**Kick-off: six-axis welding robot arm with stand**

Our welding customers are short of welders for seams on frames and tanks. They need a floor-standing six-axis industrial arm that carries a torch, and can handle parts between jobs. We plan 1,000 a year.

**Performance**
- Payload 20 kg, its centre up to 150 mm in front of the tool flange.
- Reach 1.86 m from the first axis to the flange.
- The three main axes turn at 100°/s or more, the wrist axes at 200°/s or more.
- Swing at least ±140° at the base. In the wrist: forearm roll ±150°, bend ±100°, tool ±300°.
- Repeatability ±0.1 mm.
- It holds its pose when power drops, and knows its position after six months unpowered.
- The three main axes have physical end limits behind the cabinet's own.

**Site**
- Shoulder axis 750 to 950 mm above the floor; feet within 900 × 700 mm.
- Arm and stand together under 380 kg. Off its stand, the arm is moved by a truck with tines 80 × 40 mm.
- 0 to 45 °C, with welding dust and spatter.
- Drives are guarded, yet can be inspected without opening anything.
- The forearm comes off for repair without rewiring the rest.

**Must fit**
- Our cabinet: 220 V, 6 kW, six servo drives.
- Customers' existing pedestals: four M16 on a 370 mm square.
- Our torch mounts: 31.5 H7 recess 7 mm deep, six M6 threads and two 6 mm dowel holes on a 94 mm circle.

**Shop and suppliers**

We mill, turn, cut gears, weld, paint and assemble. Outside firms supply castings, forgings, extrusions, sheet work, plastic and rubber mouldings, heat treatment, electronics, and standard drives and bearings.

# The design

**What 20 kg at 1.86 m asks of each axis**

I estimate the upper arm at 51 kg, the elbow at 23, the forearm at 21 and the tilt body at 8. Stretched level, their centres lie about 0.26, 0.70, 1.20 and 1.57 m from the shoulder, and the load's lies at 1.82 m. The shoulder then holds 9.81 × (51×0.26 + 23×0.70 + 21×1.20 + 8×1.57 + 20×1.82), about 1,015 N m. This is the case that sizes the arm.

**Where the motors sit**

1. **Links.** The shoulder stands 190 mm ahead of J1. The upper arm is 615 mm long, and the forearm 925 mm with a 100 mm offset, so 930 mm from J3 to the wrist. With 124 mm to the flange, reach is 190 + 615 + 930 + 124 = 1,859 mm.

2. **J1 is hollow.** A motor on the axis would be simplest, but it would push the harness outside, where it must follow more than 280° of swing. I put the motor 100 mm behind the axis. A 22-tooth pinion drives a 78-tooth gear on a hollow 45:1 cycloidal reducer, 160:1 in all. The wires rise through a 50 mm bore.

3. **J2 and J3 are direct.** Each motor is coaxial with its reducer, with no belt or linkage to add play. Moving the 5.6 kg J3 motor down to the turret would save J2 only 5.6 × 9.81 × 0.615 = 34 N m, and would need a linkage.

4. **The wrist motors ride in the wrist.** Driving J5 and J6 from the elbow would save J2 about 25 N m, but would fill the forearm with concentric shafts and bevel gears. I keep it hollow for wires. J4's motor sits above its axis and drives a hollow strain wave unit by belt. J5 is belt driven from a motor in the fork, and J6 is direct.

**Torque needed against torque given**

An RV (cycloidal) reducer passes about 85% of the motor's torque, a strain wave unit 75%.

| Axis | Needed, N m | Rated / peak, N m | Speed |
|---|---|---|---|
| J1 | 530, to bring 180 kg m² to speed in 0.65 s | 1,000 / 2,500 | 110°/s |
| J2 | 1,015, holding | 1,030 / 2,750 | 140°/s |
| J3 | 450, holding | 540 / 1,350 | 134°/s |
| J4 | 56, wrist bent square | 76 / 216 | 273°/s |
| J5 | 56, holding | 80 / 230 | 240°/s |
| J6 | load off the tool axis | 24 / 70 | 375°/s |

J2's rating is 9.5 N m × 128 × 0.85. J6 can hold 20 kg up to 24 / 196 = 0.12 m off its axis. Every motor has a brake; J2's gives 16 × 128 = 2,050 N m at the joint.

The reducers' own bearings carry the links, helped at J5 by a ball bearing on a trunnion in the far cheek. J4's cross roller bearing is closely loaded: an estimated 680 of 850 N m while speeding up. That is why J1 to J3 take 0.65 s to reach speed.

**Stiff behind the elbow, light in front**

5. **Base, turret and upper arm are ductile iron.** The arm's waist is about 164 × 90 mm with walls of about 7 mm. At J2's peak of 2,750 N m, a section modulus near 137,000 mm³ gives 20 MPa; ductile iron yields above 200. Sag governs, not strength, and aluminium at the same section would bend about 2.4 times as far.

6. **Elbow, cone, fork and tilt body are A356 aluminium,** because their mass acts on the longest levers.

7. **All seven are sand castings.** Cores form closed passages that a steel die could not release, and 1,000 a year repays the patterns. This asks for 1.2° of draft, 3 mm of stock on most machined faces, and chills or risers at the thick pads. Weldments would need many seams round the reducer seats.

**A stand anchored against J2's torque**

8. With the arm stretched upright (about 135 kg m² round J2), J2's peak torque also pushes the shoulder sideways, with 2,750 × 104 / 135 = 2.1 kN; 104 kg m is the sum in brackets above. At the floor that makes 2,750 + 2,100 × 0.832, about 4,500 N m. The anchors stand in rows 510 mm apart on average, so each of the four on the lifting side sees 4,500 / 0.51 / 4 = 2.2 kN, less 0.4 kN of dead weight. The maker must rate two M12 anchors 70 mm apart for this, in the customer's floor and with the arm over a corner. An 18 mm top on 60 × 60 × 4 legs puts the shoulder at 420 + 412 = 832 mm. The feet reach outward, so that the anchor holes are drilled clear of the top.

9. The base takes the given M16 square, and a round and a diamond pin place it. Two cast tunnels, about 100 × 80 mm, take the truck's tines.

**Limits behind the cabinet's limits**

10. J1 to J3 meet nitrile buffers 2° past their travel. J1's 24 mm steel pin runs onto one of two on a wedge block on the base. A lug on the upper arm does the same at J2, and a ridge on the elbow at J3. J4 to J6 rely on the cabinet.

**Wires that turn with the joints**

11. In the base, 870 mm of harness winds like a clock spring. A conduit loops past J2 and J3, and between them runs inside the hollow upper arm, with a clamp at each end. The wires twist along J4 inside an acetal sleeve, and a 280 mm loop serves J5.

12. Two plug pairs in the elbow free the forearm. Two lithium cells keep the encoders counting; each is changed while the other holds.

13. Lip seals and O-rings keep grease in and dust out. Clear 3 mm polycarbonate covers on foam guard the belts and leave them at least partly in sight.

**Making**

- Castings: sand cast, milled, painted.
- J1's gears: 42CrMo4 bought quenched and tempered, hobbed last so that no quench distorts the teeth.
- Rings, sleeves, stop pin, trunnion, bearing housing, tool flange: turned. Belt pulleys: turned and grooved.
- Stop block, J1 motor plate, conduit clamps: milled.
- Brackets, washer plates, panel, floor plate, belt-drive motor plates: laser cut, bent where needed.
- Stand: sawn tube and cut plate, welded; the top is faced afterwards.
- Covers vacuum formed; gaskets cut from sheet; buffers moulded; battery board made outside.
- Bought: motors, reducers, bearings, belts, seals, connectors, harness clamp, screws.

**Assembly and service**

1. On an open stand, fit the stop block and J1 reducer to the base.
2. Lower the turret; add J1's motor, then J2's reducer and motor.
3. Fit the upper arm. Build the elbow on a bench, hanging J4's belt before its motor goes in, and screw it on.
4. Add the J4 ring, sleeve and cone, and draw in the harness.
5. Build the tilt body into the fork, and screw the wrist to the cone.
6. Earth the base, then close it with the socket panel and the floor plate.
7. Set the arm on its table; fit the covers last.
8. A 6 mm pin, or a key at J4, locks each axis at zero for setting its encoder.

**Check against the brief**

- Payload 20 kg: to be tested. J2 holds about 1,015 of 1,030 N m at full stretch, so long dwells there have almost no thermal margin. The motor's heat at 45 °C must be calculated before release, and a larger one fitted if it runs too hot. J4's bearing limit is to be confirmed with its maker.
- Reach: met, 1,859 mm, which is 1.86 m.
- Speeds: met; the slowest main axis makes 110°/s and the slowest wrist axis 240°/s.
- Swings: met; base ±155°, roll ±180°, bend ±115°, tool ±360°.
- Repeatability: to be tested.
- Holding without power: met by the brakes; times their ratios they give 2,050 N m against 1,015 at J2, 1,072 against 450 at J3, 211 against 56 at J4, 120 against 56 at J5 and 75 against 24 at J6.
- Six months of memory: to be tested; I estimate a year.
- End limits: missed; they hold at teaching speed only. The buffers take an estimated 60 to 90 J, a run-in at teaching speed. At full speed and load J2 carries about 400 J (½ × 135 × 2.44²), so the cabinet must brake first. After a hard strike the buffer is changed and the axis set again. Since these limits must also hold when the cabinet fails, J1 to J3 need stops that take full speed and load by themselves, with pin, lugs, ridge and anchors strong enough for the force. At J2's front buffer, 145 mm below the axis, a stroke of 15 mm would mean 400 / 0.015 = 27 kN, and the motor's peak torque adds 2,750 / 0.145 = 19 kN. Each axis's damper, its stroke and its force have still to be worked out, and from them the parts that carry it. The model below still has the rubber alone, and no arm may be built for a customer from it until such stops are in.
- Shoulder height: met, 832 mm. Feet: met, 810 × 630 mm.
- Mass: met by estimate, 320 kg.
- Truck tines: met, 80 × 40 mm in about 100 × 80, with the base unbolted. A folded pose that keeps the weight between the tines is yet to be fixed.
- 0 to 45 °C, dust and spatter: to be tested. Spatter will mark the clear covers, which are then replaced.
- Guarding: met; belts run behind screwed covers, gears inside castings. Inspection: met for J5's belt and the plugs, in part for J4's belt, of which only the lower end shows, and missed for the gears, which run in grease inside the castings. Rolling J4 by 11° (51 belt teeth / 33 on the pulley × 360° / 50) carries the whole belt past the end that shows. For the gears I ask the buyer: will play measured at the tool flange, with the brakes on, do in place of a look?
- Forearm removal: met, as the rest stays wired. The forearm's own plug housings may have to come off their wires to pass the 21 mm bore at J4.
- Cabinet: 220 V and six drives met, one for each motor. The motors' ratings add up to 8.85 kW against 6 kW, so they cannot all run at full power together; the power of the welding and handling cycles must be added up, and moves staggered if it passes 6 kW, before the welding cycle is tested.
- Pedestal and torch faces: sizes met, as given: four M16 on a 370 mm square; a 31.5 mm recess 7 mm deep, six M6 and two 6 mm holes on a 94 mm circle; the torch recess is toleranced H7, and each one is to be gauged.
- 1,000 a year: the processes suit it, but it isn't shown without a count of machine hours; not costed.

design.py (build123d, millimetres) builds the pieces and their assembly, and ends with product, the parts list, where each made piece names the folder of its shop programs. Its other words: bodies: what moves as one, the first standing still; joins: how the copies of a body hold; joints: a tree, each at 0 in the pose drawn; couples: gears, screws, belts and cables; order: each copy with the way it comes from, and how far; show: about six seconds of the product at work; stands: false if it is held, hung or bolted down; mounted: what a wall, door or bench holds; yearly: how many are made in a year; spec: the ratings, loads, sizes and flows of such a product; drives: what moves each axis; tools: tool points with their payload; harnesses: wires and cables with their ends, holds and runs, cut to length; tolerances: datums, sizes and fits that matter, by piece. Part 1 of 5:

FILE: design.py
"""Six-axis industrial welding and handling arm, 20 kg at 1.86 m, on its welded table."""

import math
from dataclasses import dataclass
from functools import cache

from build123d import *


# ---------------------------------------------------------------- ways of stating sizes

CUT, KEEP, HERE = Mode.SUBTRACT, Mode.INTERSECT, Location()
WAYS = {"+X": (1, 0, 0), "-X": (-1, 0, 0), "+Y": (0, 1, 0), "-Y": (0, -1, 0), "+Z": (0, 0, 1), "-Z": (0, 0, -1)}
# ISO 4762 by diameter: pitch, clearance hole, head, key, counterbore
METRIC = {3: (0.5, 3.4, 5.5, 2.5, 6.5), 4: (0.7, 4.5, 7, 3, 8), 5: (0.8, 5.5, 8.5, 4, 10), 6: (1, 6.6, 10, 5, 11),
          8: (1.25, 9, 13, 6, 15), 10: (1.5, 11, 16, 8, 18), 12: (1.75, 13.5, 18, 10, 20), 16: (2, 18, 24, 14, 33)}
# Shoulder screws by thread: shoulder, head, height of the head, key
SHOULDERED = {3: (4, 6, 3, 2), 6: (8, 13, 5.5, 4)}
CAP, COUNTERSUNK, HEADLESS, STEPPED, DOWEL, SUNK_HEAD = "ISO4762", "ISO10642", "ISO4026", "shoulder screw", "ISO2338", 2.24
# ISO 7089 by thread: bore, outside, thickness
WASHERS = {6: (6.4, 12, 1.6), 8: (8.4, 16, 1.6), 16: (17, 30, 3)}
# DIN 6885 by shaft: width of the key, its height over the shaft, depth of the hub's keyway
KEYS = {14: (5, 2, 2.3), 19: (6, 2.5, 2.8), 22: (6, 2.5, 2.8)}


def facing(way, x=0, y=0, z=0):
    """A place whose own z points the given way."""
    return Plane((x, y, z), x_dir=WAYS["+Y" if "X" in way else "+X"], z_dir=WAYS[way]).location


def polar(r, angle, about=(0, 0)):
    return about[0] + r * math.cos(math.radians(angle)), about[1] + r * math.sin(math.radians(angle))


def ring_of(count, circle, start=0):
    return [polar(circle / 2, start + 360 * k / count) for k in range(count)]


def grid(us, vs):
    return [(u, v) for u in us for v in vs]


@dataclass(frozen=True, eq=False)
class Screws:
    """A group of socket screws, in the frame of their link. The seat lies under the heads, or flush with those that are sunk."""
    name: str
    d: int
    length: int
    grip: float
    seat: Location
    spots: list
    kind: str = CAP

    def places(self, home=HERE):
        return [home.inverse() * self.seat * Pos(*spot) for spot in self.spots]

    @property
    def copies(self):
        return [f"{self.name}-{k + 1}" for k in range(len(self.spots))]

    @property
    def tap_drill(self):
        return round(self.d - METRIC[self.d][0], 1)

    @property
    def tap_depth(self):
        return self.length - self.grip + 2 * METRIC[self.d][0]

    @property
    def drill_depth(self):
        return self.tap_depth + 2 * METRIC[self.d][0]


def dowels(name, d, length, proud, face, spots):
    """Dowel pins are stated like screws: pressed in below the joint face, they stand proud of it by their grip."""
    return Screws(name, d, length, proud, face, spots, DOWEL)


def on_washers(name, d, length, flange, face, spots):
    """Screws whose washers lie on that face of a flange."""
    thick = WASHERS[d][2]
    return Screws(name, d, length, flange + thick, face * Pos(0, 0, thick), spots)


@dataclass(frozen=True)
class Servo:
    """An AC servo motor of a standard frame: flange face at z = 0, shaft toward +z, sockets toward +x."""
    frame: int
    pilot: int
    pilot_high: int
    circle: int
    screw: int
    flange: int
    body: int
    length: int
    cap: int
    shaft: int
    collar: int
    tip: int
    end_screw: int

    @property
    def sockets(self):
        """The mouths of the power and the encoder socket."""
        stand = 18 if self.frame > 120 else 8
        return (self.frame / 2 + stand, 0, 16 - self.body), (self.cap / 2 + stand, 0, -(self.body + self.length) / 2)

    def screws(self, name, length, home):
        return Screws(name, self.screw, length, self.flange, home * facing("-Z", z=-self.flange), ring_of(4, self.circle, 45))


@dataclass(frozen=True)
class Reducer:
    """Mounting sizes of a reducer: output face at z = 0, input toward +z. The seals are the free bores of its O-rings."""
    output: int
    case: int
    flange: int
    flange_from: int
    flange_to: int
    length: int
    bore: int
    face_seal: int = 0
    case_seal: int = 0


# ---------------------------------------------------------------- skeleton

TABLE_HIGH = 420
J2_OUT, J2_UP = 190, 412
UPPER_ARM, ELBOW_OFFSET, FOREARM_LONG, FLANGE_OUT = 615, 100, 925, 124
SHOULDER = (J2_OUT, J2_UP)
# Angles from the zero pose (upper arm upright, forearm level); J2, J3 and J5 count upward and backward.
POSE = {"J1": 45, "J2": 52, "J3": -25, "J4": 3, "J5": -22, "J6": -3}
TRAVEL = {"J1": (-155, 155), "J2": (-140, 65), "J3": (-75, 110), "J4": (-180, 180), "J5": (-115, 115), "J6": (-360, 360)}
# J1, J2 and J3 have buffered stops, OVERRUN degrees past their travel. The cabinet holds J4, J5 and J6 to theirs,
# and keeps the wrist off the base and the table. To master an axis, a pin (on J4 a key) of size ZERO_HOLE locks its two links at zero.
OVERRUN, ZERO_HOLE, ZERO_SLOT_LONG, ZERO_SLOT_DEEP = 2, 6, 12, 3

# The frames of the links: x forward, y to the robot's left, z up in the zero pose.
BASE = Pos(0, 0, TABLE_HIGH) * Rot(0, 0, 180)
TURRET = BASE * Rot(0, 0, POSE["J1"])
ARM = TURRET * Pos(J2_OUT, 0, J2_UP) * Rot(0, -POSE["J2"], 0)
ELBOW = ARM * Pos(0, 0, UPPER_ARM) * Rot(0, -POSE["J3"], 0)
FOREARM = ELBOW * Pos(0, 0, ELBOW_OFFSET) * Rot(POSE["J4"], 0, 0)
FORK = FOREARM * Pos(FOREARM_LONG, 0, 0)
TILT = FORK * Rot(0, -POSE["J5"], 0)
HAND = TILT * Rot(POSE["J6"], 0, 0)

STOCK, DRAFT, LEAD_IN, REAMED = 3, 1.2, 0.5, 0.1  # machining stock, degrees of draft, chamfers, what a reamer takes
PLAY, PRESS, FLOAT = 0.04, 0.02, 0.5  # clearance off a spigot, interference of a bearing's ring, end play of a floating ring
EDGE_BREAK, CAST_EDGE = 0.5, 2  # where a hand meets them, cut edges are chamfered and cast ones rounded
BOSS_EDGE = 7  # a boss is cast so round that its milled face runs out without a square edge
SEAM_SLOPE = 20  # degrees at which a parting's seam runs out into the skin
SLIP = 0.03  # a stock reamer this much over size gives a slip fit on a dowel

# ---------------------------------------------------------------- motors, reducers, gears and belts

SERVO_3KW = Servo(130, 110, 5, 145, 8, 15, 149, 180, 88, 22, 8, 58, 6)
SERVO_1500W = Servo(110, 95, 5, 130, 8, 12, 130, 156, 80, 19, 8, 45, 6)
SERVO_750W = Servo(80, 70, 3, 90, 5, 9, 116, 140, 62, 19, 4, 35, 5)
SERVO_400W = Servo(60, 50, 3, 70, 5, 7, 108, 130, 52, 14, 4, 30, 5)
SERVO_200W = Servo(60, 50, 3, 70, 5, 7, 86, 108, 52, 14, 4, 28, 5)
PLUG_THREADS, PLUG_PINS = {"power": 23, "encoder": 17}, {"power": 6, "encoder": 7}
FEED_CONDUIT, ADAPTER_DEEP = 11.4, 24  # the adapter of a power plug takes the end of its conduit, and seals on it
END_THREAD, AT_EYE_BOLT = 18, Rot(0, 0, 135) * facing("-Z", 54, 0, -SERVO_3KW.body)
# The reducers are sized to the links and rated by their class, not taken from one catalogue
J1_GEAR = Reducer(200, 248, 302, 60, 76, 88, 62, 66, 240)
J2_GEAR = Reducer(182, 204, 246, 32, 54, 74, 43, 88, 196)
J3_GEAR = Reducer(142, 156, 190, 36, 48, 64, 38, 68, 150)
J4_GEAR = Reducer(124, 140, 170, 22, 36, 53, 37)
J5_GEAR = Reducer(100, 118, 146, 14, 32, 42, 22, 0, 112)
J6_GEAR = Reducer(70, 82, 104, 16, 26, 26, 20, 26)
RATIO = {"J1": 45, "J2": 128, "J3": 134, "J4": 50, "J5": 80, "J6": 50}
# Half sections (radius, z) of the input gears and the wave generator, from their motor's flange
J2_INPUT = [(3.3, 8), (20, 8), (20, 68), (12, 68), (12, 86), (3.3, 86)]
J3_INPUT = [(3.3, 8), (17.5, 8), (17.5, 52), (10, 52), (10, 68), (3.3, 68)]
J6_INPUT = [(2.75, 4), (13, 4), (13, 14), (18.5, 14), (18.5, 31), (2.75, 31)]
CORD, GROOVE_DEEP, GROOVE_WIDE = 2.5, 2, 3.4  # O-rings and their grooves
SEAL_RAMP, SEAL_RAMP_ANGLE = 2.5, 20  # the cone that leads a case's O-ring into its bore

MODULE, PINION_TEETH, CENTRE_TEETH, BACKLASH = 2, 22, 78, 0.04  # J1's first stage
J1_MOTOR_BACK = MODULE * (PINION_TEETH + CENTRE_TEETH) / 2
BELT_PITCH, BELT_WIDE, BELT_BACK, PITCH_LINE = 5, 15, 1.5, 0.57  # HTD 5M
TOOTH_GAP, TOOTH_DEEP, TOOTH_LONG, TOOTH_TIP, TOOTH_MOUTH = 3.2, 2.2, 17, 0.48, 4.2
J4_MOTOR_TEETH, J4_TEETH, J4_CENTRES = 25, 33, 54.6  # belt 255-5M
J5_TEETH, J5_CENTRES = 28, 165  # belt 470-5M
PULLEY_DISC, PULLEY_WASHER, DISC_THICK, PULLEY_END, SLOT_TRAVEL, SLOT_WIDE = 49, 30, 5, 36, 4, 5.7


def tip_radius(teeth):
    return round(teeth * BELT_PITCH / math.tau - PITCH_LINE, 2)


def pulley_screw(name, motor, home):
    top = PULLEY_END + DISC_THICK
    return Screws(f"{name} with thread lock", motor.end_screw, 20, top - motor.tip, home * Pos(0, 0, top), [(0, 0)], COUNTERSUNK)


# ---------------------------------------------------------------- table and base (frame BASE)

TOP_WIDE, TOP_THICK = 578, 18
LEG_AT, FOOT_THICK, STRETCHER_AT = 255, 12, -257
TABLE_TOP = (-TOP_WIDE / 2, TOP_WIDE / 2, -TOP_WIDE / 2, TOP_WIDE / 2, 4)
RAIL_LONG, LEG_LONG = 2 * LEG_AT - 60, TABLE_HIGH - TOP_THICK - FOOT_THICK
# Hollow sections: wide, high, wall, corner radius, length
LEG, SIDE_RAIL = (60, 60, 4, 6, LEG_LONG), (60, 60, 4, 6, RAIL_LONG)
CROSS_RAIL, STRETCHER = (60, 45, 4, 6, RAIL_LONG), (40, 40, 3, 5, RAIL_LONG)
FOOT_PLATE, ANCHORS, ANCHOR_HOLE = (-45, 150, -60, 60, 4), grid([120], [-35, 35]), 14
FEET = [Pos(x, y, -TABLE_HIGH) * Rot(0, 0, 0 if x > 0 else 180) for x, y in grid([LEG_AT, -LEG_AT], [LEG_AT, -LEG_AT])]
TABLE_THREADS = Screws("lifting thread", 10, TOP_THICK, 0, HERE, grid([LEG_AT, -LEG_AT], [LEG_AT, -LEG_AT]))

BASE_PLATE, BASE_THICK, BASE_SEAT, BASE_SQUARE = (-255, 255, -261, 261, 45), 30, 28, 370
TOOLING_HOLE, TOOLING_HOLES, LOCATING_HOLES = 10, grid([-222, 222], [-110, 110]), grid([-218, 218], [-205, 205])
DRUM, DRUM_TOP, DECK_TOP, DECK_UNDER, DECK_FACED, DECK_HOLE = 282, 136, 132, 116, 250, 100
FORK_POCKET_HALF, FORK_POCKET_TOP, FORK_POCKET_OUT, BASE_WALL = 72, 122, 259, 10
BOX_END, BOX_HALF, BOX_TOP, BOX_MOUTH = -252, 76, 138, (-56, 56, 41, 120, 6)
STOP_SEAT, STOP_PAD, STOP_BACK, STOP_HIGH = 140, (-224, -143, -52, 52, 8), -218, 38
STOP_PIN_OUT, STOP_PIN_HOLE, STOP_PIN_DEEP, J1_ZERO_OUT = 175, 24, 38, 174
# Buffers: long, wide, thick, and the distance between the screws. J1's pin strikes the solid rubber between them.
# They take a run-in at teaching speed. From full speed the cabinet brakes ahead of the limit; a buffer that was struck harder is changed.
BUFFER, BASE_BUFFER, BUFFER_GRIP = (44, 30, 26, 22), (64, 30, 26, 44), 9
PANEL, PANEL_THICK, SOCKET_UP = (-72, 72, -51, 50, 5), 4, 84
GASKET_THICK, PANEL_GAP = 2, 1.6  # the panel's rubber gasket, free and squeezed
# Cut-out, holes, flange and collar of a heavy-duty bulkhead socket of size 16 B
SOCKET_WINDOW, SOCKET_HOLES, SOCKET_FLANGE, SOCKET_COLLAR = (86, 35, 2), grid([-51.5, 51.5], [-16, 16]), (113, 43, 4), (93, 43, 29)
LEAD_GLANDS, HOOD, HOOD_LONG, INSERT_DEEP = [(-18, 12), (18, -8)], (118, 84, 44), 60, 8
# A shelf is welded to the panel, so that board and cells come out with it
SHELF, SHELF_THICK, SHELF_TOP, BOARD_SPACER = (-42, 34, -48, 48), 3, 46, (3.2, 6, 3)
BOARD, BOARD_THICK, BOARD_HOLE = (-32, 32, -46, 46, 3), 1.6, 3.4
HOLDERS_AT, HOLDER_HOLE = (36, -36), 2.7  # the holders of two AA cells, one on each side of the harness
HOLDER_PEGS = [(side * 23.2, y - side * 6) for y in HOLDERS_AT for side in (-1, 1)]
# A plate shuts the drum and the connector box from below
FLOOR_PLAN = [(0, 0, 142), (-125, 87, -10), (-228, 67, 10), (-228, -67, 10), (-125, -87, -10)]
FLOOR_SEAT, FLOOR_THICK, FLOOR_LEDGE = 21, 2, -226
BUNDLE, BASE_CLAMP, BASE_CLAMP_HOLES = 17, (42, 30, 32), (-13, 13)  # the arm harness and its clamp under the deck
BRACKET_WIDE, BRACKET_FOOT, BRACKET_HIGH, BRACKET_THICK, BRACKET_HOLES = 20, 48, 52, 3, grid([30, 41], [0])
BRACKET_BEND, TIE_SLOT, TIE_UP = 6, (-6, 6, 39, 45, 1.5), 48.5
PLUG_SHEET, PLUG_BEND, PLUG_BLADE = 2, 2, 44  # the brackets that the plug pairs snap into: sheet, bend radius, width

AT_J1 = Pos(0, 0, DECK_TOP)
AT_PANEL = facing("+X", BOX_END - PANEL_GAP - PANEL_THICK, 0, SOCKET_UP)
AT_SHELF = Pos(BOX_END - PANEL_GAP - SHELF[0], 0, SHELF_TOP)
AT_BOARD = AT_SHELF * Pos(0, 0, BOARD_SPACER[2])
AT_STOP = Pos(0, 0, STOP_SEAT)
# The block is a wedge, so that each buffer stands square to the pin's path.
AT_J1_BUFFERS = [Rot(0, 0, side * (TRAVEL["J1"][1] + OVERRUN))
                 * facing(way, STOP_PIN_OUT, side * (STOP_PIN_HOLE / 2 + BASE_BUFFER[2]), STOP_SEAT + STOP_HIGH - BASE_BUFFER[1] / 2)
                 for side, way in ((1, "-Y"), (-1, "+Y"))]
AT_BASE_CLAMP = Rot(0, 0, 150) * facing("-Z", 102, 0, DECK_UNDER)


def buffer_screws(name, home, size=BUFFER):
    """The shoulders seat on the metal when the rubber is squeezed by 1 mm."""
    return Screws(name, 6, BUFFER_GRIP + 10, BUFFER_GRIP - 1, home * Pos(0, 0, BUFFER_GRIP - 1), ring_of(2, size[3]), STEPPED)


BASE_SCREWS = on_washers("Base screw", 16, 50, BASE_SEAT, Pos(0, 0, BASE_SEAT), ring_of(4, BASE_SQUARE * math.sqrt(2), 45))
# A round pin and a diamond pin place the base on the table; the diamond's relief takes up the error in their distance
BASE_DOWEL = dowels("Base dowel", 10, 32, 16, HERE, LOCATING_HOLES[:1])
AT_DIAMOND_PIN = Plane(LOCATING_HOLES[3], x_dir=LOCATING_HOLES[3]).location
DIAMOND, DIAMOND_HIGH, DIAMOND_SHANK = [(3.2, 0), (0, 8), (-3.2, 0), (0, -8)], 18, (6, 9)  # DIN 6321 C
J1_OUTPUT_SCREWS = Screws("J1 output screw", 12, 35, DECK_TOP - DECK_UNDER, facing("-Z", z=DECK_UNDER), ring_of(12, 150, 15))
J1_SLEEVE_SCREWS = Screws("J1 sleeve screw", 4, 12, 5, facing("-Z", z=DECK_TOP - 5), ring_of(4, 80, 45))
STOP_SCREWS = Screws("Stop block screw", 10, 40, 27, AT_STOP * Pos(0, 0, 27), grid([-194], [-17, 17]))
STOP_DOWELS = dowels("Stop block dowel", 12, 24, 12, AT_STOP, grid([-207, -158], [0]))
DOWEL_BOSS, DOWEL_BOSS_UNDER = 26, 118  # bosses under the box's roof keep the dowels' holes blind
J1_BUFFER_SCREWS = [buffer_screws(f"J1 {hand} buffer screw", home, BASE_BUFFER) for hand, home in zip(("left", "right"), AT_J1_BUFFERS)]
PANEL_SCREWS = Screws("Panel screw", 5, 14, PANEL_THICK + PANEL_GAP, AT_PANEL * facing("-Z"), grid([-64, 64], [-40, 34]))
SOCKET_SCREWS = Screws("Socket screw", 4, 8, SOCKET_FLANGE[2], AT_PANEL * facing("-Z", z=-SOCKET_FLANGE[2]), SOCKET_HOLES)
HOOD_SCREWS = [Screws(f"Hood {hand} screw", 5, 20, (HOOD[0] - SOCKET_COLLAR[0]) / 2, AT_PANEL * facing(way, side * HOOD[0] / 2, 0, -20), [(0, 0)])
               for hand, way, side in (("left", "+X", 1), ("right", "-X", -1))]
BOARD_SCREWS = Screws("Board screw", 3, 8, BOARD_THICK + BOARD_SPACER[2], AT_BOARD * Pos(0, 0, BOARD_THICK), grid([-27, 27], [-22, 22]))
AT_EARTH, EARTH_WASHER, EARTH_STACK = facing("-Z", -92, -52, DECK_UNDER), (5.3, 10, 0.6), 1.4  # washer and ring terminal
EARTH_SCREW = Screws("Earth screw", 5, 10, EARTH_STACK, AT_EARTH * Pos(0, 0, EARTH_STACK), [(0, 0)])
# The earth bar stands on two serrated washers, which bite through the panel's paint
EARTH_BAR, EARTH_WAYS, EARTH_PITCH, AT_EARTH_BAR = (88, 10, 9), 8, 7.5, AT_PANEL * Pos(0, 26, PANEL_THICK + EARTH_WASHER[2])
EARTH_BAR_SCREWS = Screws("Earth bar screw", 5, 14, EARTH_BAR[2] + EARTH_WASHER[2], AT_EARTH_BAR * Pos(0, 0, EARTH_BAR[2]), grid([-38, 38], [0]))
FRAME_TERMINAL = (38, 0, 14)  # the earth terminal of the socket's frame
# J1's old grease leaves at the reducer's foot, through the deck
J1_PORT_ANGLE, J1_PORT, J1_PORT_SEAL, J1_DRAIN_WAY = -127, 8, 11, 52
AT_J1_PORT = Rot(0, 0, J1_PORT_ANGLE) * Pos(89, 0, DECK_TOP)
J1_DRAIN = Screws("J1 drain plug", 8, 8, 0, Rot(0, 0, J1_PORT_ANGLE) * facing("+X", 139, 0, (DECK_TOP + DECK_UNDER) / 2), [(0, 0)], HEADLESS)
BASE_CLAMP_SCREWS = Screws("Harness clamp screw", 6, 40, BASE_CLAMP[2], AT_BASE_CLAMP * Pos(0, 0, BASE_CLAMP[2]), grid(BASE_CLAMP_HOLES, [0]))
FLOOR_SCREWS = Screws("Floor plate screw", 4, 8, FLOOR_THICK, facing("-Z", z=FLOOR_SEAT - FLOOR_THICK),
                      [*[polar(136, a) for a in range(-140, 141, 56)], *grid([-230], [-70, 70])])

# Turned pieces are given by their half sections, (radius, z), anticlockwise from the bore's lower end.
J1_SLEEVE = [(25, -5), (44, -5), (44, 0), (30.98, 0), (30.98, 6), (30, 8), (30, 134), (29, 137), (25, 137)]

# ---------------------------------------------------------------- turret (frame TURRET)

FOOT_UNDER, FOOT_TOP, FOOT_RADIUS, SKIRT_BORE = 190, 232, 163, 305
FOOT_PLAN, FOOT_BOSS, FOOT_BOSSES = [(0, 0, FOOT_RADIUS), (175, -68, 22), (175, 8, 22)], (34, 20, 6), grid([0], [-158, 158])
CHEEK_ARM_SIDE, CHEEK_MOTOR_SIDE, CHEEK_RADIUS, CHEEK_DISH, CHEEK_DISH_FLOOR = -82, -19, 135, 246, -33
CHEEK_PLAN = [(189, FOOT_TOP - 2, 0), (*SHOULDER, CHEEK_RADIUS), (-26, 290, 40), (-66, FOOT_TOP - 2, 0)]
RIB_POCKETS = [[(58, 242), (108, 242), (108, 286), (58, 286)], [(58, 297), (104, 297), (58, 356)],
               [(119, 242), (160, 242), (160, 274), (119, 288)], [(170, 242), (186, 242), (218, 271), (170, 271)]]
COLLAR_SIDE = [(-130, 225), (120, 225), (120, 275), (82, 284, 20), (40, 345, 25), (-15, 345, 25), (-88, 280, 10), (-130, 280)]
WELL, WELL_FLOOR = [(-40, -58, 11), (36, -58, 11), (36, 66, 25), (-8, 86, 50), (-40, 78, 11)], 272
PEDESTAL, PEDESTAL_TOP, PEDESTAL_PILOT, PINION_HOLE, J1_MOTOR_FACE = 116, 282, 62, 54, 300
GEAR_ROOM, GEAR_ROOM_TOP, SLEEVE_HOLE = 170, 247, 64
# A split cable entry on a raised seat shuts the way through J1 and grips the harness; the well round it drains outward
SLEEVE_ROOM_TOP, ENTRY_SEAT, ENTRY, ENTRY_PAD, ENTRY_SLOT = 271, 282, (36, 74, 17), (-20, 20, -39, 55, 8), ((0, -6), (0, 6), 26)
WELL_DRAIN, AT_WELL_DRAIN = 8, facing("+Y", -8, 98, 278.5)
CENTRE_BEARING, SLEEVE_SEAL, J2_SEAL = (80, 100, 10), (60, 75, 8), (40, 55, 8)  # 6816 and DIN 3760: bore, outside, width
SLEEVE_SEAL_AT, BEARING_RELIEF, J2_SEAL_AT, J2_SHAFT_HOLE = 259, 94, -34, 46
J2_MOTOR_FACE, J2_OUTPUT_FACE, MOTOR_PAD, MOTOR_PAD_CORNER = -17, -118, 140, 14
GLAND_BOSS, GLAND_HOLE, GLAND_FLANGE, GLAND_LONG, CONDUIT, GLAND_WAY_LONG = 66, 22, 5, 32, 29, 34
# At each end of the arm's conduit the gland's flange squeezes a slit grommet in its seat, so that it grips the wires
GROMMET, GROMMET_SEAT = (12.5, 34, 16), 14
J1_ZERO_LUG, J1_ZERO_LUG_TOP, DRIFT_HOLE = (-183, -150, -11, 11, 8), 206, 8  # a bent stop pin is driven out from above

AT_J1_PLATE = Pos(-J1_MOTOR_BACK, 0, PEDESTAL_TOP)
AT_J1_MOTOR = facing("-Z", -J1_MOTOR_BACK, 0, J1_MOTOR_FACE) * Rot(0, 0, -90)
AT_CENTRE_GEAR = Pos(0, 0, 225)
AT_J2 = facing("+Y", J2_OUT, J2_OUTPUT_FACE, J2_UP)
AT_J2_MOTOR = facing("-Y", J2_OUT, J2_MOTOR_FACE, J2_UP) * Rot(0, 0, 180)
# Angled plugs, z out of their socket and x along their cable
AT_PLUGS = {plug: [motor * facing("+X", *mouth) * Rot(0, 0, turn) for motor, turn in zip((AT_J1_MOTOR, AT_J2_MOTOR), turns)]
            for plug, mouth, turns in zip(PLUG_THREADS, SERVO_3KW.sockets, ((90, 0), (0, 0)))}
AT_TURRET_GLAND = facing("-Y", -24, -86, 290)
ARM_LUG_HALF, BUFFER_LUG, BUFFER_SEAT, CHEEK_LUG = 52, 32, 22.5, 20
AT_J2_FRONT_BUFFER = facing("+X", 200, -109, 267)
# The rear buffer stands behind the upper arm, square to the arm's lug at the end of its travel
AT_J2_REAR_BUFFER = Pos(J2_OUT, 0, J2_UP) * Rot(0, -TRAVEL["J2"][1] - OVERRUN, 0) * facing("+X", -ARM_LUG_HALF - BUFFER[2], -105, 131)


def gland_screws(name, home):
    return Screws(name, 5, 16, GLAND_FLANGE, home * Pos(0, 0, GLAND_FLANGE), ring_of(3, 52))


J1_CASE_SCREWS = Screws("J1 case screw", 10, 30, 15, Pos(0, 0, FOOT_TOP - 9),
                        [polar(142, a) for a in (*range(10, 151, 20), *range(220, 301, 20))])
CENTRE_GEAR_SCREWS = Screws("Centre gear screw with thread lock", 6, 20, 10, AT_CENTRE_GEAR * Pos(0, 0, 13), ring_of(6, 98))
J1_PLATE_SCREWS = Screws("J1 plate screw", 6, 16, 5, AT_J1_PLATE * Pos(0, 0, 5), ring_of(4, 88, 45))
J1_MOTOR_SCREWS = SERVO_3KW.screws("J1 motor screw", 30, AT_J1_MOTOR)
J1_SHAFT_SCREW = Screws("J1 shaft screw with thread lock", 6, 25, 13, AT_J1_MOTOR * Pos(0, 0, 71), [(0, 0)])
J2_CASE_SCREWS = Screws("J2 case screw", 10, 40, 22, AT_J2 * facing("-Z", z=J2_GEAR.flange_from), ring_of(16, 226, 11.25))
J2_MOTOR_SCREWS = SERVO_3KW.screws("J2 motor screw", 30, AT_J2_MOTOR)
J2_SHAFT_SCREW = Screws("J2 shaft screw with thread lock", 6, 40, 28, AT_J2_MOTOR * Pos(0, 0, 86), [(0, 0)])
J2_FRONT_BUFFER_SCREWS = buffer_screws("J2 front buffer screw", AT_J2_FRONT_BUFFER)
J2_REAR_BUFFER_SCREWS = buffer_screws("J2 rear buffer screw", AT_J2_REAR_BUFFER)
TURRET_GLAND_SCREWS = gland_screws("Turret gland screw", AT_TURRET_GLAND)
AT_ENTRY = Pos(8, 0, ENTRY_SEAT)  # off the axis, so that a conduit passes between it and J1's motor
ENTRY_SCREWS = Screws("Cable entry screw", 5, 25, ENTRY[2], AT_ENTRY * Pos(0, 0, ENTRY[2]), grid([0], [-28, 28]))
# A post carries a twin clip for the conduits of J1's and J2's feeds, and under it a P-clip for that of J3 to J6
FEED_POST, FEED_POST_SIZE, FEED_CLIP_BORE, FEED_CLIP_WALL = Screws("Feed post", 6, 8, 0, AT_ENTRY, [(0, 46)]), (10, 100), 11, 2
FEED_CLIP_EYES = {"J1": (-14, 7.5), "J2": (14, 7.5)}
LOOP_CLIP_BORE, LOOP_CLIP_EYE, AT_LOOP_CLIP = 21.5, (-24, -11), FEED_POST.places()[0] * Pos(0, 0, FEED_POST_SIZE[1]) * Rot(0, 0, 25)
AT_FEED_CLIP = FEED_POST.places()[0] * Pos(0, 0, FEED_POST_SIZE[1] + FEED_CLIP_WALL)
FEED_CLIP_SCREW = Screws("Feed clip screw", 6, 12, 2 * FEED_CLIP_WALL, AT_FEED_CLIP * Pos(0, 0, FEED_CLIP_WALL), [(0, 0)])
# Grease nipples and spare threads are stated like screws. Nipples and plugs go in with thread sealant; a plug is taken out while greasing.
# J1 is flushed down through its reducer to the drain in the base, then filled up through its gears to the level plug in the pedestal.
J1_NIPPLE = Screws("J1 grease nipple", 6, 6, 0, facing("-Y", 0, -165, 221), [(0, 0)])
J1_LEVEL = Screws("J1 grease plug", 6, 6, 0, facing("+Y", -J1_MOTOR_BACK, 57, 266), [(0, 0)], HEADLESS)
J2_DRAIN = Screws("J2 grease plug", 6, 6, 0, facing("+Y", J2_OUT, CHEEK_DISH_FLOOR - 1, J2_UP), [(0, 88), (-88, -20)])
FRONT_LUG_THREADS = Screws("transport lock", 6, 10, 0, facing("-Y", J2_OUT, CHEEK_ARM_SIDE, J2_UP), [polar(146, a) for a in (-9, -19)])
ZERO_LUG_UP, SPOT_FACE, GREASE_WAY, J1_NIPPLE_WAY, J1_LEVEL_WAY = 144, 13, 5, 44, 32

STOP_PIN = [(0, -36), (STOP_PIN_HOLE / 2 + PRESS, -36), (STOP_PIN_HOLE / 2 + PRESS, STOP_PIN_DEEP), (0, STOP_PIN_DEEP)]
CENTRE_GEAR = [(32, 3), (56, 3), (56, 0), (80, 0), (80, 20), (42, 20), (42, 22), (40.01, 22), (40.01, 31), (32, 31)]
J1_PINION = [(11, 8), (17.5, 8), (17.5, 54), (24, 54), (24, 76), (14.5, 76), (14.5, 66), (11, 66)]
# The plate's spigot and the motor's pilot fix the gears' centre distance; nothing is adjusted.
J1_PLATE, J1_PLATE_BORE, J1_PLATE_SPIGOT, J1_PLATE_SEAL = (-65, 65, -65, 65, 14), 52, 4, 100
PINION_WASHER = (6.6, 28, 5)

# ---------------------------------------------------------------- upper arm (frame ARM, z along it)

SHOULDER_BOSS, ELBOW_BOSS, SHOULDER_RECESS, ELBOW_RECESS, ARM_WALL = 123, 98, 105, 81, 7  # radii
ARM_WAIST = [(298, 150, -200), (784, 330, -700), (782, 430, -700)]
ARM_CROWN = [(-178, -126), (-240, 330), (-188, 715)]  # (y, z) of the arched outer face
PASSAGE_ENDS = (65, 565)  # the cored passage ends beside the recesses, whose rims are solid beyond it
ARM_PARTING, ARM_INNER, SHOULDER_RIM, ELBOW_RIM, J3_OUTPUT_FACE = -163, -150, -98, -114, -140
SHOULDER_SEAT, ELBOW_SEAT, WASHER_PLATE = -132, -160, 3
SHOULDER_GROUPS, ELBOW_GROUPS = (30, 150, 270), (90, 210, 330)
SHOULDER_LENS, ELBOW_LENS = (94, 50, 119, 10), (72, 39, 100, 8)  # washer plates: outer and inner reach, inner arc, tip radius
SHOULDER_SMALL, SHOULDER_LARGE = (81, (-32.5, -19.5, -6.5, 6.5, 19.5, 32.5)), (61, (-10, 10))  # radius, angles within a group
ELBOW_SMALL, ELBOW_LARGE = (63, (-29.5, -19, 0, 19, 29.5)), (50, (-11, 11))
CLAMP_AT, CLAMP_SEAT, CLAMP, CLAMP_HOLES, CLAMP_SPOT_FACE = (124, 516), -213, (70, 24, 44), (-26, 26), -224
CLAMP_BORE = 28.5  # the clamp's halves squeeze the conduit as they meet
PAD_AT, PAD_FACE, PAD_HIGH, PAD_STOCK, PAD_DRAFT = (170, 472), -240, 13, 2, 3
# The lug at each end carries the stop faces and the hole for the zero pin.
LUG_ROOT, LUG_CLEAR, SHOULDER_LUG_FACE, ELBOW_LUG_FACE, ELBOW_LUG_HALF = ARM_INNER - 2, 4, -87, -101, 20
J3_BUFFER_OUT, J3_ZERO_OUT = 113, 107

AT_SHOULDER_PLATES = [facing("-Y", y=SHOULDER_SEAT) * Rot(0, 0, a) for a in SHOULDER_GROUPS]
AT_ELBOW_PLATES = [facing("-Y", 0, ELBOW_SEAT, UPPER_ARM) * Rot(0, 0, a) for a in ELBOW_GROUPS]
AT_J2_OUTPUT, AT_J3_OUTPUT = facing("+Y", y=J2_OUTPUT_FACE), facing("+Y", 0, J3_OUTPUT_FACE, UPPER_ARM)
AT_CLAMPS = [facing("+Y", 0, CLAMP_SEAT, z) for z in CLAMP_AT]
# The face of J2's front buffer, where the arm meets it
AT_FRONT_STRIKE = Rot(0, TRAVEL["J2"][0] - OVERRUN, 0) * Pos(-J2_OUT, 0, -J2_UP) * AT_J2_FRONT_BUFFER * Pos(0, 0, BUFFER[2])
# J3's buffers lie on the drafted flanks of the elbow lug
AT_J3_BUFFERS = [facing(way, side * ELBOW_LUG_HALF, LUG_ROOT, UPPER_ARM - J3_BUFFER_OUT) * Rot(0, DRAFT, 0) * Pos(BUFFER[0] / 2 + 5, 0, 0)
                 for side, way in ((1, "+X"), (-1, "-X"))]
ARM_ZEROS = [(facing("+Y", 0, SHOULDER_LUG_FACE, ZERO_LUG_UP), 12), (facing("+Y", 0, ELBOW_LUG_FACE, UPPER_ARM - J3_ZERO_OUT), 7)]


def in_groups(pattern, groups=(0,)):
    return [polar(pattern[0], group + a) for group in groups for a in pattern[1]]


SHOULDER_HEADS, ELBOW_HEADS = facing("-Y", y=SHOULDER_SEAT - WASHER_PLATE), facing("-Y", 0, ELBOW_SEAT - WASHER_PLATE, UPPER_ARM)
J2_OUTER_SCREWS = Screws("J2 outer screw", 8, 30, 17, SHOULDER_HEADS, in_groups(SHOULDER_SMALL, SHOULDER_GROUPS))
J2_INNER_SCREWS = Screws("J2 inner screw", 10, 35, 17, SHOULDER_HEADS, in_groups(SHOULDER_LARGE, SHOULDER_GROUPS))
J3_OUTER_SCREWS = Screws("J3 outer screw", 6, 35, 23, ELBOW_HEADS, in_groups(ELBOW_SMALL, ELBOW_GROUPS))
J3_INNER_SCREWS = Screws("J3 inner screw", 10, 40, 23, ELBOW_HEADS, in_groups(ELBOW_LARGE, ELBOW_GROUPS))
CLAMP_SCREWS = Screws("Conduit clamp screw", 6, 50, CLAMP_SEAT - CLAMP_SPOT_FACE, facing("-Y", y=CLAMP_SPOT_FACE), grid(CLAMP_HOLES, CLAMP_AT))
PAD_THREADS = Screws("dress pack thread", 6, 6, 0, facing("-Y", y=PAD_FACE), grid(CLAMP_HOLES, PAD_AT))
LUG_THREADS = Screws("transport lock", 6, 10, 0, AT_FRONT_STRIKE * facing("-Z", -31), grid([0], [-10, 8]))
RIM_PLUG = Screws("Shoulder rim plug", 6, 6, 0, facing("-Z", 0, -125, -SHOULDER_BOSS), [(0, 0)], HEADLESS)
J3_BUFFER_SCREWS = [buffer_screws(f"J3 {end} buffer screw", home) for end, home in zip(("front", "rear"), AT_J3_BUFFERS)]
J2_NIPPLE = Screws("J2 grease nipple", 6, 6, 0, facing("-Y", y=SHOULDER_SEAT - 3), [(0, 0)])
J3_NIPPLE = Screws("J3 grease nipple", 6, 6, 0, facing("-Y", 0, ELBOW_SEAT - 3, UPPER_ARM), [(0, 0)])
SHOULDER_HUB, ELBOW_HUB, HUB_WALL, HUB_DEEP = 66, 44, 9, 8
GREASE_ROOM, GREASE_ROOM_DEEP = 50, 6

# ---------------------------------------------------------------- elbow (frame ELBOW, x along the forearm)

ELBOW_ARM_SIDE, ELBOW_OPEN_SIDE, PEAR_FACE, ELBOW_WALL = -95, 80, 88, 7
ELBOW_BACK, ELBOW_FRONT, ELBOW_TOP, ELBOW_SHOULDERS, J4_SEAT, J4_BOSS = -5, 173, 204, 34, 196, 176
ELBOW_PLAN = [(0, 0, 102), (ELBOW_FRONT - 25, 12, 25), (ELBOW_FRONT, ELBOW_TOP + 9, 0),
              (ELBOW_BACK - STOCK, ELBOW_TOP + 9, 0), (ELBOW_BACK - STOCK, 103, 0)]
PEAR = [(0, 0, 99), (140, -22, -40), (128, 70, 24), (110, 101, 24), (40, 207, -100)]
BACK_MOUTH, BACK_RIM = (-67, 67, 111, 196, 26), (-78, 78, 104, 203, 33)
BACK_FACED = [(-63, 118, 103.5, 124, 10), (-85, 118, 108, 212, 10)]
J3_MOTOR_FACE, J3_MOTOR_SEAT, J3_CASE_SEAT, J4_MOTOR_FACE, J4_ROOM_END = -55, 156, 198, 118, 164
J4_HOLE = 110  # cored through the wall behind the J4 reducer
J4_BLEND, PARTING_SEAM = 5, 0.8
# The core tapers, so that the walls of drum and belly thicken toward the motor's seat, from which the riser feeds them
FEED_CORE, FEED_TAPER = [(0, 0, 100), (160, 14, 19), (220, 220, 19), (0, 220, 19)], 5
J4_POSTS, J4_POST = grid([-49, 49], [-17, 17]), 14  # about the J4 motor's axis
J4_PLATE, J4_PLATE_THICK = (-58, 58, -40, 39, 14), 8
# One ridge arches over J3 on the arm's side; its two ends meet the arm's buffers.
RIDGE_INSIDE, RIDGE_OUTSIDE, RIDGE_ROOT, RIDGE_FACE, RIDGE_END = 202, 260, -87, -132, 45
# A buttress roots the ridge's rear end in the drum, and runs on past it: its half section (radius, y), and the area (x, z) that it keeps to
BUTTRESS, BUTTRESS_AREA = [(96, -94), (131, -94), (131, -80), (96, -34)], (-95, -6, 20, 101.5)
RIM, GASKET_FITTED, COVER_SHEET, COVER_WALL, COVER_HOLE = 9, 1.4, 3, 2.6, 4.6

AT_J3 = facing("+Y", y=J3_OUTPUT_FACE)
AT_J3_MOTOR = facing("-Y", y=J3_MOTOR_FACE)
J4_OUTPUT_FACE = J4_SEAT + J4_GEAR.flange_to
AT_J4 = facing("-X", J4_OUTPUT_FACE, 0, ELBOW_OFFSET)
AT_J4_PLATE = facing("+X", J4_MOTOR_FACE, 0, ELBOW_OFFSET + J4_CENTRES)
AT_J4_MOTOR = AT_J4_PLATE
AT_J4_PULLEY = AT_J4 * Pos(0, 0, 68)
AT_ELBOW_GLAND = facing("-Y", 38, -98, 166)
AT_ELBOW_BRACKET = facing("+Y", 98, J3_MOTOR_FACE, 93) * Rot(0, 0, 90)
# A blade between the two motors carries the forearm's plug pairs and the ties of J3's and J4's leads; places on it are (across, up)
AT_ELBOW_BLADE, ELBOW_BLADE_FOOT, ELBOW_BLADE_SEAT = facing("+Y", 58, J3_MOTOR_FACE, 65), 22, (-3, 25, -24, 24, 6)
ELBOW_BLADE = [(-22, 20), (22, 20), (4, 42), (4, 97, 3), (-43, 97, 3), (-43, 42)]
ELBOW_PLUGS, ELBOW_WINDOW = {"power": (-9, 56), "encoder": (-26, 56)}, (8, 20, 1)
BLADE_TIES, BLADE_SLOT = {"J3": (2, 82), "J4": (-41, 82)}, (3, 10, 1)
AT_PEAR, AT_BACK = facing("+Y", y=PEAR_FACE), facing("-X", ELBOW_BACK) * Rot(0, 0, 180)


def cover_screws(name, home, spots):
    """The shoulders seat on the rim when the foam is squeezed by 30%."""
    grip = GASKET_FITTED + COVER_WALL
    return Screws(name, 3, grip + 4, grip, home * Pos(0, 0, grip), spots, STEPPED)


J3_CASE_SCREWS = Screws("J3 case screw", 8, 30, 12, AT_J3 * facing("-Z", z=J3_GEAR.flange_from), ring_of(16, 174, 11.25))
J3_MOTOR_SCREWS = SERVO_1500W.screws("J3 motor screw", 22, AT_J3_MOTOR)
J3_SHAFT_SCREW = Screws("J3 shaft screw with thread lock", 6, 35, 23, AT_J3_MOTOR * Pos(0, 0, 68), [(0, 0)])
J4_CASE_SCREWS = Screws("J4 case screw", 6, 30, 14, AT_J4 * facing("-Z", z=J4_GEAR.flange_from), ring_of(12, 158, 15))
J4_MOTOR_SCREWS = SERVO_750W.screws("J4 motor screw", 16, AT_J4_MOTOR)
J4_PLATE_SCREWS = Screws("J4 plate screw", 5, 20, J4_PLATE_THICK, AT_J4_PLATE * Rot(0, 180, 0), J4_POSTS)
# Two screws through the roof draw the motor plate up, to tension the belt before the plate is clamped
TENSION_GRIP = 9
J4_TENSION_SCREWS = Screws("J4 tension screw", 4, 20, TENSION_GRIP, AT_J4_PLATE * facing("+Y", 0, J4_PLATE[3] + TENSION_GRIP, J4_PLATE_THICK / 2),
                           grid([-40, 40], [0]))
J4_SHAFT_SCREW = pulley_screw("J4 shaft screw", SERVO_750W, AT_J4_MOTOR)
J3_DRAIN, J3_WAY_LONG = Screws("J3 grease plug", 6, 6, 0, facing("-X", -99, -76), [(0, 0)], HEADLESS), 23
ELBOW_PLUG = Screws("Tooling hole plug", 6, 6, 0, facing("-Y", y=ELBOW_ARM_SIDE), [(110, 101)])
J4_PLUG, J4_PLUG_PAD, J4_WAY_LONG = Screws("J4 sight plug", 6, 8, 0, facing("-Y", 172, ELBOW_ARM_SIDE, 110), [(0, 0)]), (158, 181, 84, 120, 6), 43
AT_ELBOW_ZERO, ELBOW_ZERO_LUG = facing("-Y", 0, -91, -J3_ZERO_OUT), 13
AT_ELBOW_SLOT = facing("-Y", J4_SEAT, -J4_BOSS / 2, ELBOW_OFFSET) * Rot(0, 0, 180)
ELBOW_GLAND_SCREWS = gland_screws("Elbow gland screw", AT_ELBOW_GLAND)
ELBOW_BRACKET_SCREWS = Screws("Elbow bracket screw", 4, 10, BRACKET_THICK, AT_ELBOW_BRACKET * Pos(0, 0, BRACKET_THICK), BRACKET_HOLES)
ELBOW_BLADE_SCREWS = Screws("Elbow plug bracket screw", 4, 10, PLUG_SHEET, AT_ELBOW_BLADE * Pos(0, 0, PLUG_SHEET), grid([15], [-12, 12]))
PEAR_SCREWS = cover_screws("Elbow cover screw", AT_PEAR, [*(polar(PEAR[0][2] - RIM / 2, a) for a in (40, 110, 180, 255)),
                                                          (147.5, -70), (110, -120.5)])
BACK_SCREWS = cover_screws("Back cover screw", AT_BACK, grid([-73, 73], [138, 168]))

J4_MOTOR_PULLEY = [(9.5, 4), (16, 4), (16, 17.5), (22, 17.5), (22, 19), (tip_radius(J4_MOTOR_TEETH), 19),
                   (tip_radius(J4_MOTOR_TEETH), PULLEY_END), (9.5, PULLEY_END)]
J4_PULLEY = [(18, 0), (24, 0), (24, 8.5), (28, 8.5), (28, 10), (tip_radius(J4_TEETH), 10), (tip_radius(J4_TEETH), 27), (18, 27)]
SET_SCREW, SET_SCREW_UP, SET_SCREW_LONG, SHAFT_FLAT = 4, 4.2, 6, 17.5
AT_SET_SCREWS = [Rot(0, 0, a) * facing("+X", SHAFT_FLAT + SET_SCREW_LONG, 0, SET_SCREW_UP) for a in (0, 90)]

# ---------------------------------------------------------------- forearm (frame FOREARM)

CONE_ROOT, CONE_TIP, CONE_SPIGOT, NECK_SPIGOT, SPIGOT_LONG = 258, 622, 120, 90, 4
# Half sections (radius, x, corner radius)
CONE_SKIN = [(0, CONE_ROOT - 7), (88, CONE_ROOT - 7), (88, 283, 12), (68, 314, 40), (47.5, 577, 40), (64, 604, 12),
             (64, CONE_TIP + STOCK), (0, CONE_TIP + STOCK)]
CONE_ROOM = [(0, 240), (52, 240), (52, 272, 10), (60, 290, 20), (60, 322, 40), (40.5, 577, 40), (37, 600, 20), (37, 640), (0, 640)]
CONE_ANGLES = [quarter + a for quarter in range(0, 360, 90) for a in (28, 62)]

AT_J4_OUTPUT, AT_J4_RING = facing("-X", J4_OUTPUT_FACE), facing("+X", J4_OUTPUT_FACE)
J4_RING = [(13.5, 0), (62, 0), (62, -3), (85.5, -3), (85.5, -35), (88, -35), (88, 26), (60, 26), (60, 14), (13.5, 14)]
J4_SLEEVE = [(10.5, -100), (13.4, -100), (13.4, 14), (24.5, 14), (24.5, 18), (10.5, 18)]
J4_OUTPUT_SCREWS = Screws("J4 output screw", 6, 25, 14, AT_J4_RING * Pos(0, 0, 14), ring_of(16, 104, 11.25))
J4_SLEEVE_SCREWS = Screws("J4 sleeve screw", 4, 10, 4, AT_J4_RING * Pos(0, 0, 18), ring_of(3, 39))
# At 25 and 10 N m these screws press their washers on the milled seats with 130 MPa; A356-T6 yields at 165.
CONE_SCREWS = on_washers("Cone screw", 8, 35, 20, facing("+X", CONE_ROOT + 20), [polar(74.5, a) for a in CONE_ANGLES])
NECK_SCREWS = on_washers("Neck screw", 6, 25, 11, facing("-X", CONE_TIP - 11), [polar(55.5, a) for a in CONE_ANGLES])
# Width and length of the cast pockets, and the cutter whose flank mills each seat from the side
CONE_POCKETS, SEAT_STOCK = [(CONE_SCREWS, 16, 70, 6), (NECK_SCREWS, 12, 40, 4)], 2
CONE_THREAD = Screws("dress pack thread", 6, 6, 0, Pos(450, 0, 63), grid([0], [-17, 17]))
CONE_BOSS, CONE_BOSS_HIGH, CONE_BOSS_DRAFT = 22, 19, 7
# One dowel at each end of the cone clocks the wrist to the ring.
CONE_DOWEL, CONE_DOWEL_WAY = dowels("Cone dowel", 8, 50, 40, facing("+X", CONE_ROOT), [polar(78, 228)]), 50
NECK_DOWEL = dowels("Neck dowel", 6, 16, 8, facing("-X", CONE_TIP), [polar(55.5, 135)])
AT_RING_SLOT = facing("-Y", J4_OUTPUT_FACE + J4_RING[5][1], -J4_BOSS / 2)

# ---------------------------------------------------------------- wrist fork (frame FORK, about the wrist centre)

NECK_FACE, NECK_BORE = CONE_TIP - FOREARM_LONG, 74
FORK_PLAN = [(-203, 0, 63), (0, 0, 73)]
BELT_RIM, BELT_FLOOR, BELT_CHEEK, CABLE_CHEEK, CABLE_FLOOR, CABLE_RIM, CROTCH, FORK_WALL = 126, 104, 92, -77, -85, -94, -86, 6
FORK_BLEND, CROTCH_RADIUS, CROTCH_FLAT = 8, 55, 16  # the round crotch leaves J5 8 degrees past its travel
NECK_SKIN = [(0, NECK_FACE - 7), (64, NECK_FACE - 7), (64, -279, 14), (52, -264, 8), (52, -215), (0, -215)]
FORK_WINDOW, FORK_CARRIER_SEAT, HOUSING_BORE, TRUNNION_BORE, TRUNNION_SEAT = (-246, -126, -36, 36, 24), 106, 40, 30, 56
J5_PLATE, J5_PLATE_THICK, J5_PLATE_SEAT = (-36, 36, -51, 51, 8), 5, (-J5_CENTRES - 41, -J5_CENTRES + 41, -52, 52, 8)
TIE_BARS, TIE_BAR, TIE_BAR_UP = (-299, -277), 8, -10
INPUT_BEARING, TILT_BEARING, J5_SEAL, J5_SEAL_AT = (15, 32, 9), (25, 37, 7), (20, 30, 7), 3  # 6002, 6805 and DIN 3760

AT_J5 = facing("-Y", y=BELT_CHEEK)
AT_J5_MOTOR = facing("+Y", -J5_CENTRES, BELT_FLOOR) * Rot(0, 0, 180)
AT_J5_INPUT = facing("+Y", y=BELT_FLOOR)
AT_TRUNNION = facing("+Y", y=CABLE_FLOOR)
AT_BELT_RIM, AT_CABLE_RIM = facing("+Y", y=BELT_RIM), facing("-Y", y=CABLE_RIM)
CLIP_AT, CLIP_BORE, CLIP_UP, CLIP_SEAT = (-55, -98), 6.4, 7, 20
FORK_RIM_SPOTS = [polar(r - RIM / 2, a, (x, z)) for (x, z, r), angles in zip(FORK_PLAN, ((95, 180, 265), (-90, 0, 90))) for a in angles]
FORK_RIM_SPOTS += [polar((FORK_PLAN[0][2] + FORK_PLAN[1][2] - RIM) / 2, a, (FORK_PLAN[0][0] / 2, 0)) for a in (93, -93)]

J5_OUTPUT_SCREWS = Screws("J5 output screw", 8, 25, BELT_FLOOR - BELT_CHEEK, AT_J5_INPUT, ring_of(8, 80, 22.5))
HOUSING_SCREWS = Screws("Bearing housing screw", 4, 12, 5, AT_J5_INPUT * Pos(0, 0, 5), ring_of(4, 51))
J5_MOTOR_SCREWS = SERVO_400W.screws("J5 motor screw", 12, AT_J5_MOTOR)
J5_PLATE_SCREWS = Screws("J5 plate screw", 5, 16, J5_PLATE_THICK, AT_J5_MOTOR * Pos(0, 0, J5_PLATE_THICK), grid([-22, 22], [-43, 43]))
J5_SHAFT_SCREW = pulley_screw("J5 shaft screw", SERVO_400W, AT_J5_MOTOR)
J5_INPUT_SCREW = pulley_screw("J5 input screw", SERVO_400W, AT_J5_INPUT)
TRUNNION_SCREWS = Screws("Trunnion screw", 4, 12, 4, AT_TRUNNION * facing("-Z", z=-4), ring_of(4, 42, 45))
CLIP_SCREWS = Screws("Clip screw", 3, 8, 1.5, facing("-Y", y=CABLE_FLOOR - 1.5), grid(CLIP_AT, [-10]))
CHEEK_THREADS = Screws("dress pack thread", 4, 6, 0, facing("-Y", y=CABLE_FLOOR - 1.5), grid([-164], [-46, 46]))
# A bridge over the cable cheek's opening carries the blade for J6's plug pairs
AT_WRIST_BLADE, WRIST_BLADE_HIGH, WRIST_BRIDGE = facing("+Y", -199, CABLE_FLOOR - 1.5 - PLUG_SHEET), 45, (8, 20, -51, 51, 3)
J6_PLUGS, WRIST_WINDOW = {"power": (-12, 34), "encoder": (12, 34)}, (8, 12, 1)
WRIST_BLADE_SCREWS = Screws("Wrist plug bracket screw", 4, 10, PLUG_SHEET, AT_WRIST_BLADE * facing("-Z"), grid([14], [-46, 46]))
# J5's zero pin goes through the cable cheek into the tilt body; in service a cap shuts its hole
AT_FORK_ZERO, ZERO_CAP = facing("-Y", 0, CABLE_FLOOR, -55), [(0, -6), (2.8, -6), (3.04, -4), (3.04, 0), (5, 0), (5, 1.5), (0, 1.5)]
BELT_COVER_SCREWS = cover_screws("Belt cover screw", AT_BELT_RIM, FORK_RIM_SPOTS)
CABLE_COVER_SCREWS = cover_screws("Cable cover screw", AT_CABLE_RIM, FORK_RIM_SPOTS)

J5_PULLEY = [(7, 4), (10.5, 4), (10.5, 11), (15, 11), (15, 17.5), (26, 17.5), (26, 19), (tip_radius(J5_TEETH), 19),
             (tip_radius(J5_TEETH), PULLEY_END), (7, PULLEY_END)]
BEARING_HOUSING = [(13.5, 4), (15.99, 4), (15.99, -14), (19.98, -14), (19.98, 0), (31, 0), (31, 5), (20, 5), (20, 8), (13.5, 8)]
# The reducer places the tilt body along J5, so the far bearing floats on its journal.
TRUNNION = [(9, -1), (12, -4), (26, -4), (26, 0), (14.98, 0), (14.98, 9), (14, 9), (14, 11 - FLOAT), (12.49, 11 - FLOAT), (12.49, 18), (9, 18)]

# ---------------------------------------------------------------- tilt body and flange (frames TILT and HAND)

TILT_END, TILT_SEAT, NOSE, NOSE_FACE, NOSE_BORE, NOSE_PILOT, LEAD_HOLE = -74, BELT_CHEEK - J5_GEAR.flange_to, 114, 74, 81, 85, 33
TILT_SKIN = [(0, TILT_END - STOCK), (66, TILT_END - STOCK, 10), (66, 28, 10), (73, 38, 5), (73, TILT_SEAT + STOCK), (0, TILT_SEAT + STOCK)]
TILT_ROOM = [(0, -63), (59, -63, 8), (59, 36, 8), (0, 36)]
FLANGE_SEAL, FLANGE_CIRCLE, FLANGE_DOWEL, FLANGE_THICK, J6_RING_FLOOR = (80, 105, 7.5), 94, 6, 13, 11
AT_J6_RING = facing("+X", NOSE_FACE)
AT_J6_MOTOR = facing("+X", NOSE_FACE - SPIGOT_LONG) * Rot(0, 0, 90)
AT_J6, AT_FLANGE = facing("-X", FLANGE_OUT - 17), facing("+X", FLANGE_OUT)
NOSE_BORED, TOOL_HOLE_DEEP = 34, 8  # the tool's threads and dowel holes are blind, so that nothing reaches the seal behind them
AT_TILT_ZERO, AT_J6_ZERO = AT_FORK_ZERO * Pos(0, 0, CABLE_FLOOR - TILT_END), facing("-Y", FLANGE_OUT - 7.5, -NOSE / 2)
TILT_ZERO_DEEP, J6_ZERO_DEEP = 6, 12
J6_RING = [(25, -4), (42.48, -4), (42.48, 0), (57, 0), (57, 48), (53.5, 48), (53.5, 37), (52.5, 36), (52.5, 28.5), (52, 27.5), (52, 7),
           (30, 7), (30, 1), (25, 1)]
# O-rings shut J6's grease in at motor, case and flange; it goes in at the flange and comes out at a vent behind the wave generator
J6_MOTOR_SEAL, J6_CASE_SEAL, J6_CUP = (54, 1.5), 76, (38, 5, J6_GEAR.length)
J6_VENT, J6_VENT_WAY = Screws("J6 vent plug", 4, 5, 0, AT_J6_RING * Rot(0, 0, 60) * facing("+X", NOSE / 2, 0, 3.5), [(0, 0)], HEADLESS), 27.5
J6_VENT_TAPPED = J6_VENT.length + 1.1  # the plug seats in the run-out of its thread
AT_J6_CASE_SEAL = Pos(0, 0, J6_GEAR.length)
TOOL_FLANGE = [(0, -17), (35, -17), (35, -22), (40, -22), (40, -FLANGE_THICK), (53, -FLANGE_THICK), (53, 0), (15.75, 0), (15.75, -7), (0, -7)]
J5_CASE_SCREWS = Screws("J5 case screw", 6, 30, 18, AT_J5 * facing("-Z", z=J5_GEAR.flange_from), ring_of(16, 132, 11.25))
J6_CASE_SCREWS = Screws("J6 case screw", 5, 30, 17, AT_J6 * facing("-Z", z=J6_GEAR.flange_from), ring_of(6, 95, 30))  # sealant under the heads
J6_MOTOR_SCREWS = SERVO_200W.screws("J6 motor screw with thread sealant", 16, AT_J6_MOTOR)
# The J6 lead is tied to a post beside the motor before both go into the nose
LEAD_POST, LEAD_POST_SIZE = Screws("Lead post", 3, 6, 0, AT_J6_MOTOR * Rot(0, 180, 0), [(3, 35)]), (5.5, 50)
J6_SHAFT_SCREW = Screws("J6 shaft screw with thread lock", 5, 12, 3, AT_J6_MOTOR * Pos(0, 0, 31), [(0, 0)])
FLANGE_SCREWS = Screws("Flange screw with thread lock", 6, 20, 10, AT_FLANGE * Pos(0, 0, -7), [*grid([-24, 24], [0]), *grid([-21.5, 21.5], [-15.5, 15.5])])
FLANGE_PLUG = Screws("J6 grease plug", 6, 10, 0, AT_FLANGE * Pos(0, 0, -7), [(0, 0)], COUNTERSUNK)  # flush, to leave the recess free
TOOL_THREADS = Screws("tool thread", 6, TOOL_HOLE_DEEP - 2, 0, AT_FLANGE, ring_of(6, FLANGE_CIRCLE, 30))
TOOL_DOWELS = ring_of(2, FLANGE_CIRCLE, 60)
FLANGE_MOUTHS = [(METRIC[FLANGE_SCREWS.d][4], FLANGE_SCREWS.spots), (TOOL_THREADS.d, TOOL_THREADS.spots + TOOL_DOWELS)]


# ---------------------------------------------------------------- sketches

def disc(d, *spots):
    with BuildSketch() as sketch:
        with Locations(*(spots or [(0, 0)])):
            Circle(d / 2)
    return sketch.sketch


def outline(corners):
    """A polygon; a third number rounds that corner."""
    with BuildSketch() as sketch:
        with BuildLine():
            Polyline(*[c[:2] for c in corners], close=True)
        make_face()
        for u, v, r in (c for c in corners if len(c) > 2 and c[2]):
            fillet(sketch.vertices().sort_by_distance((u, v, 0))[0], r)
    return sketch.sketch


def rect(u0, u1, v0, v1, r=0):
    return outline([(u0, v0, r), (u1, v0, r), (u1, v1, r), (u0, v1, r)])
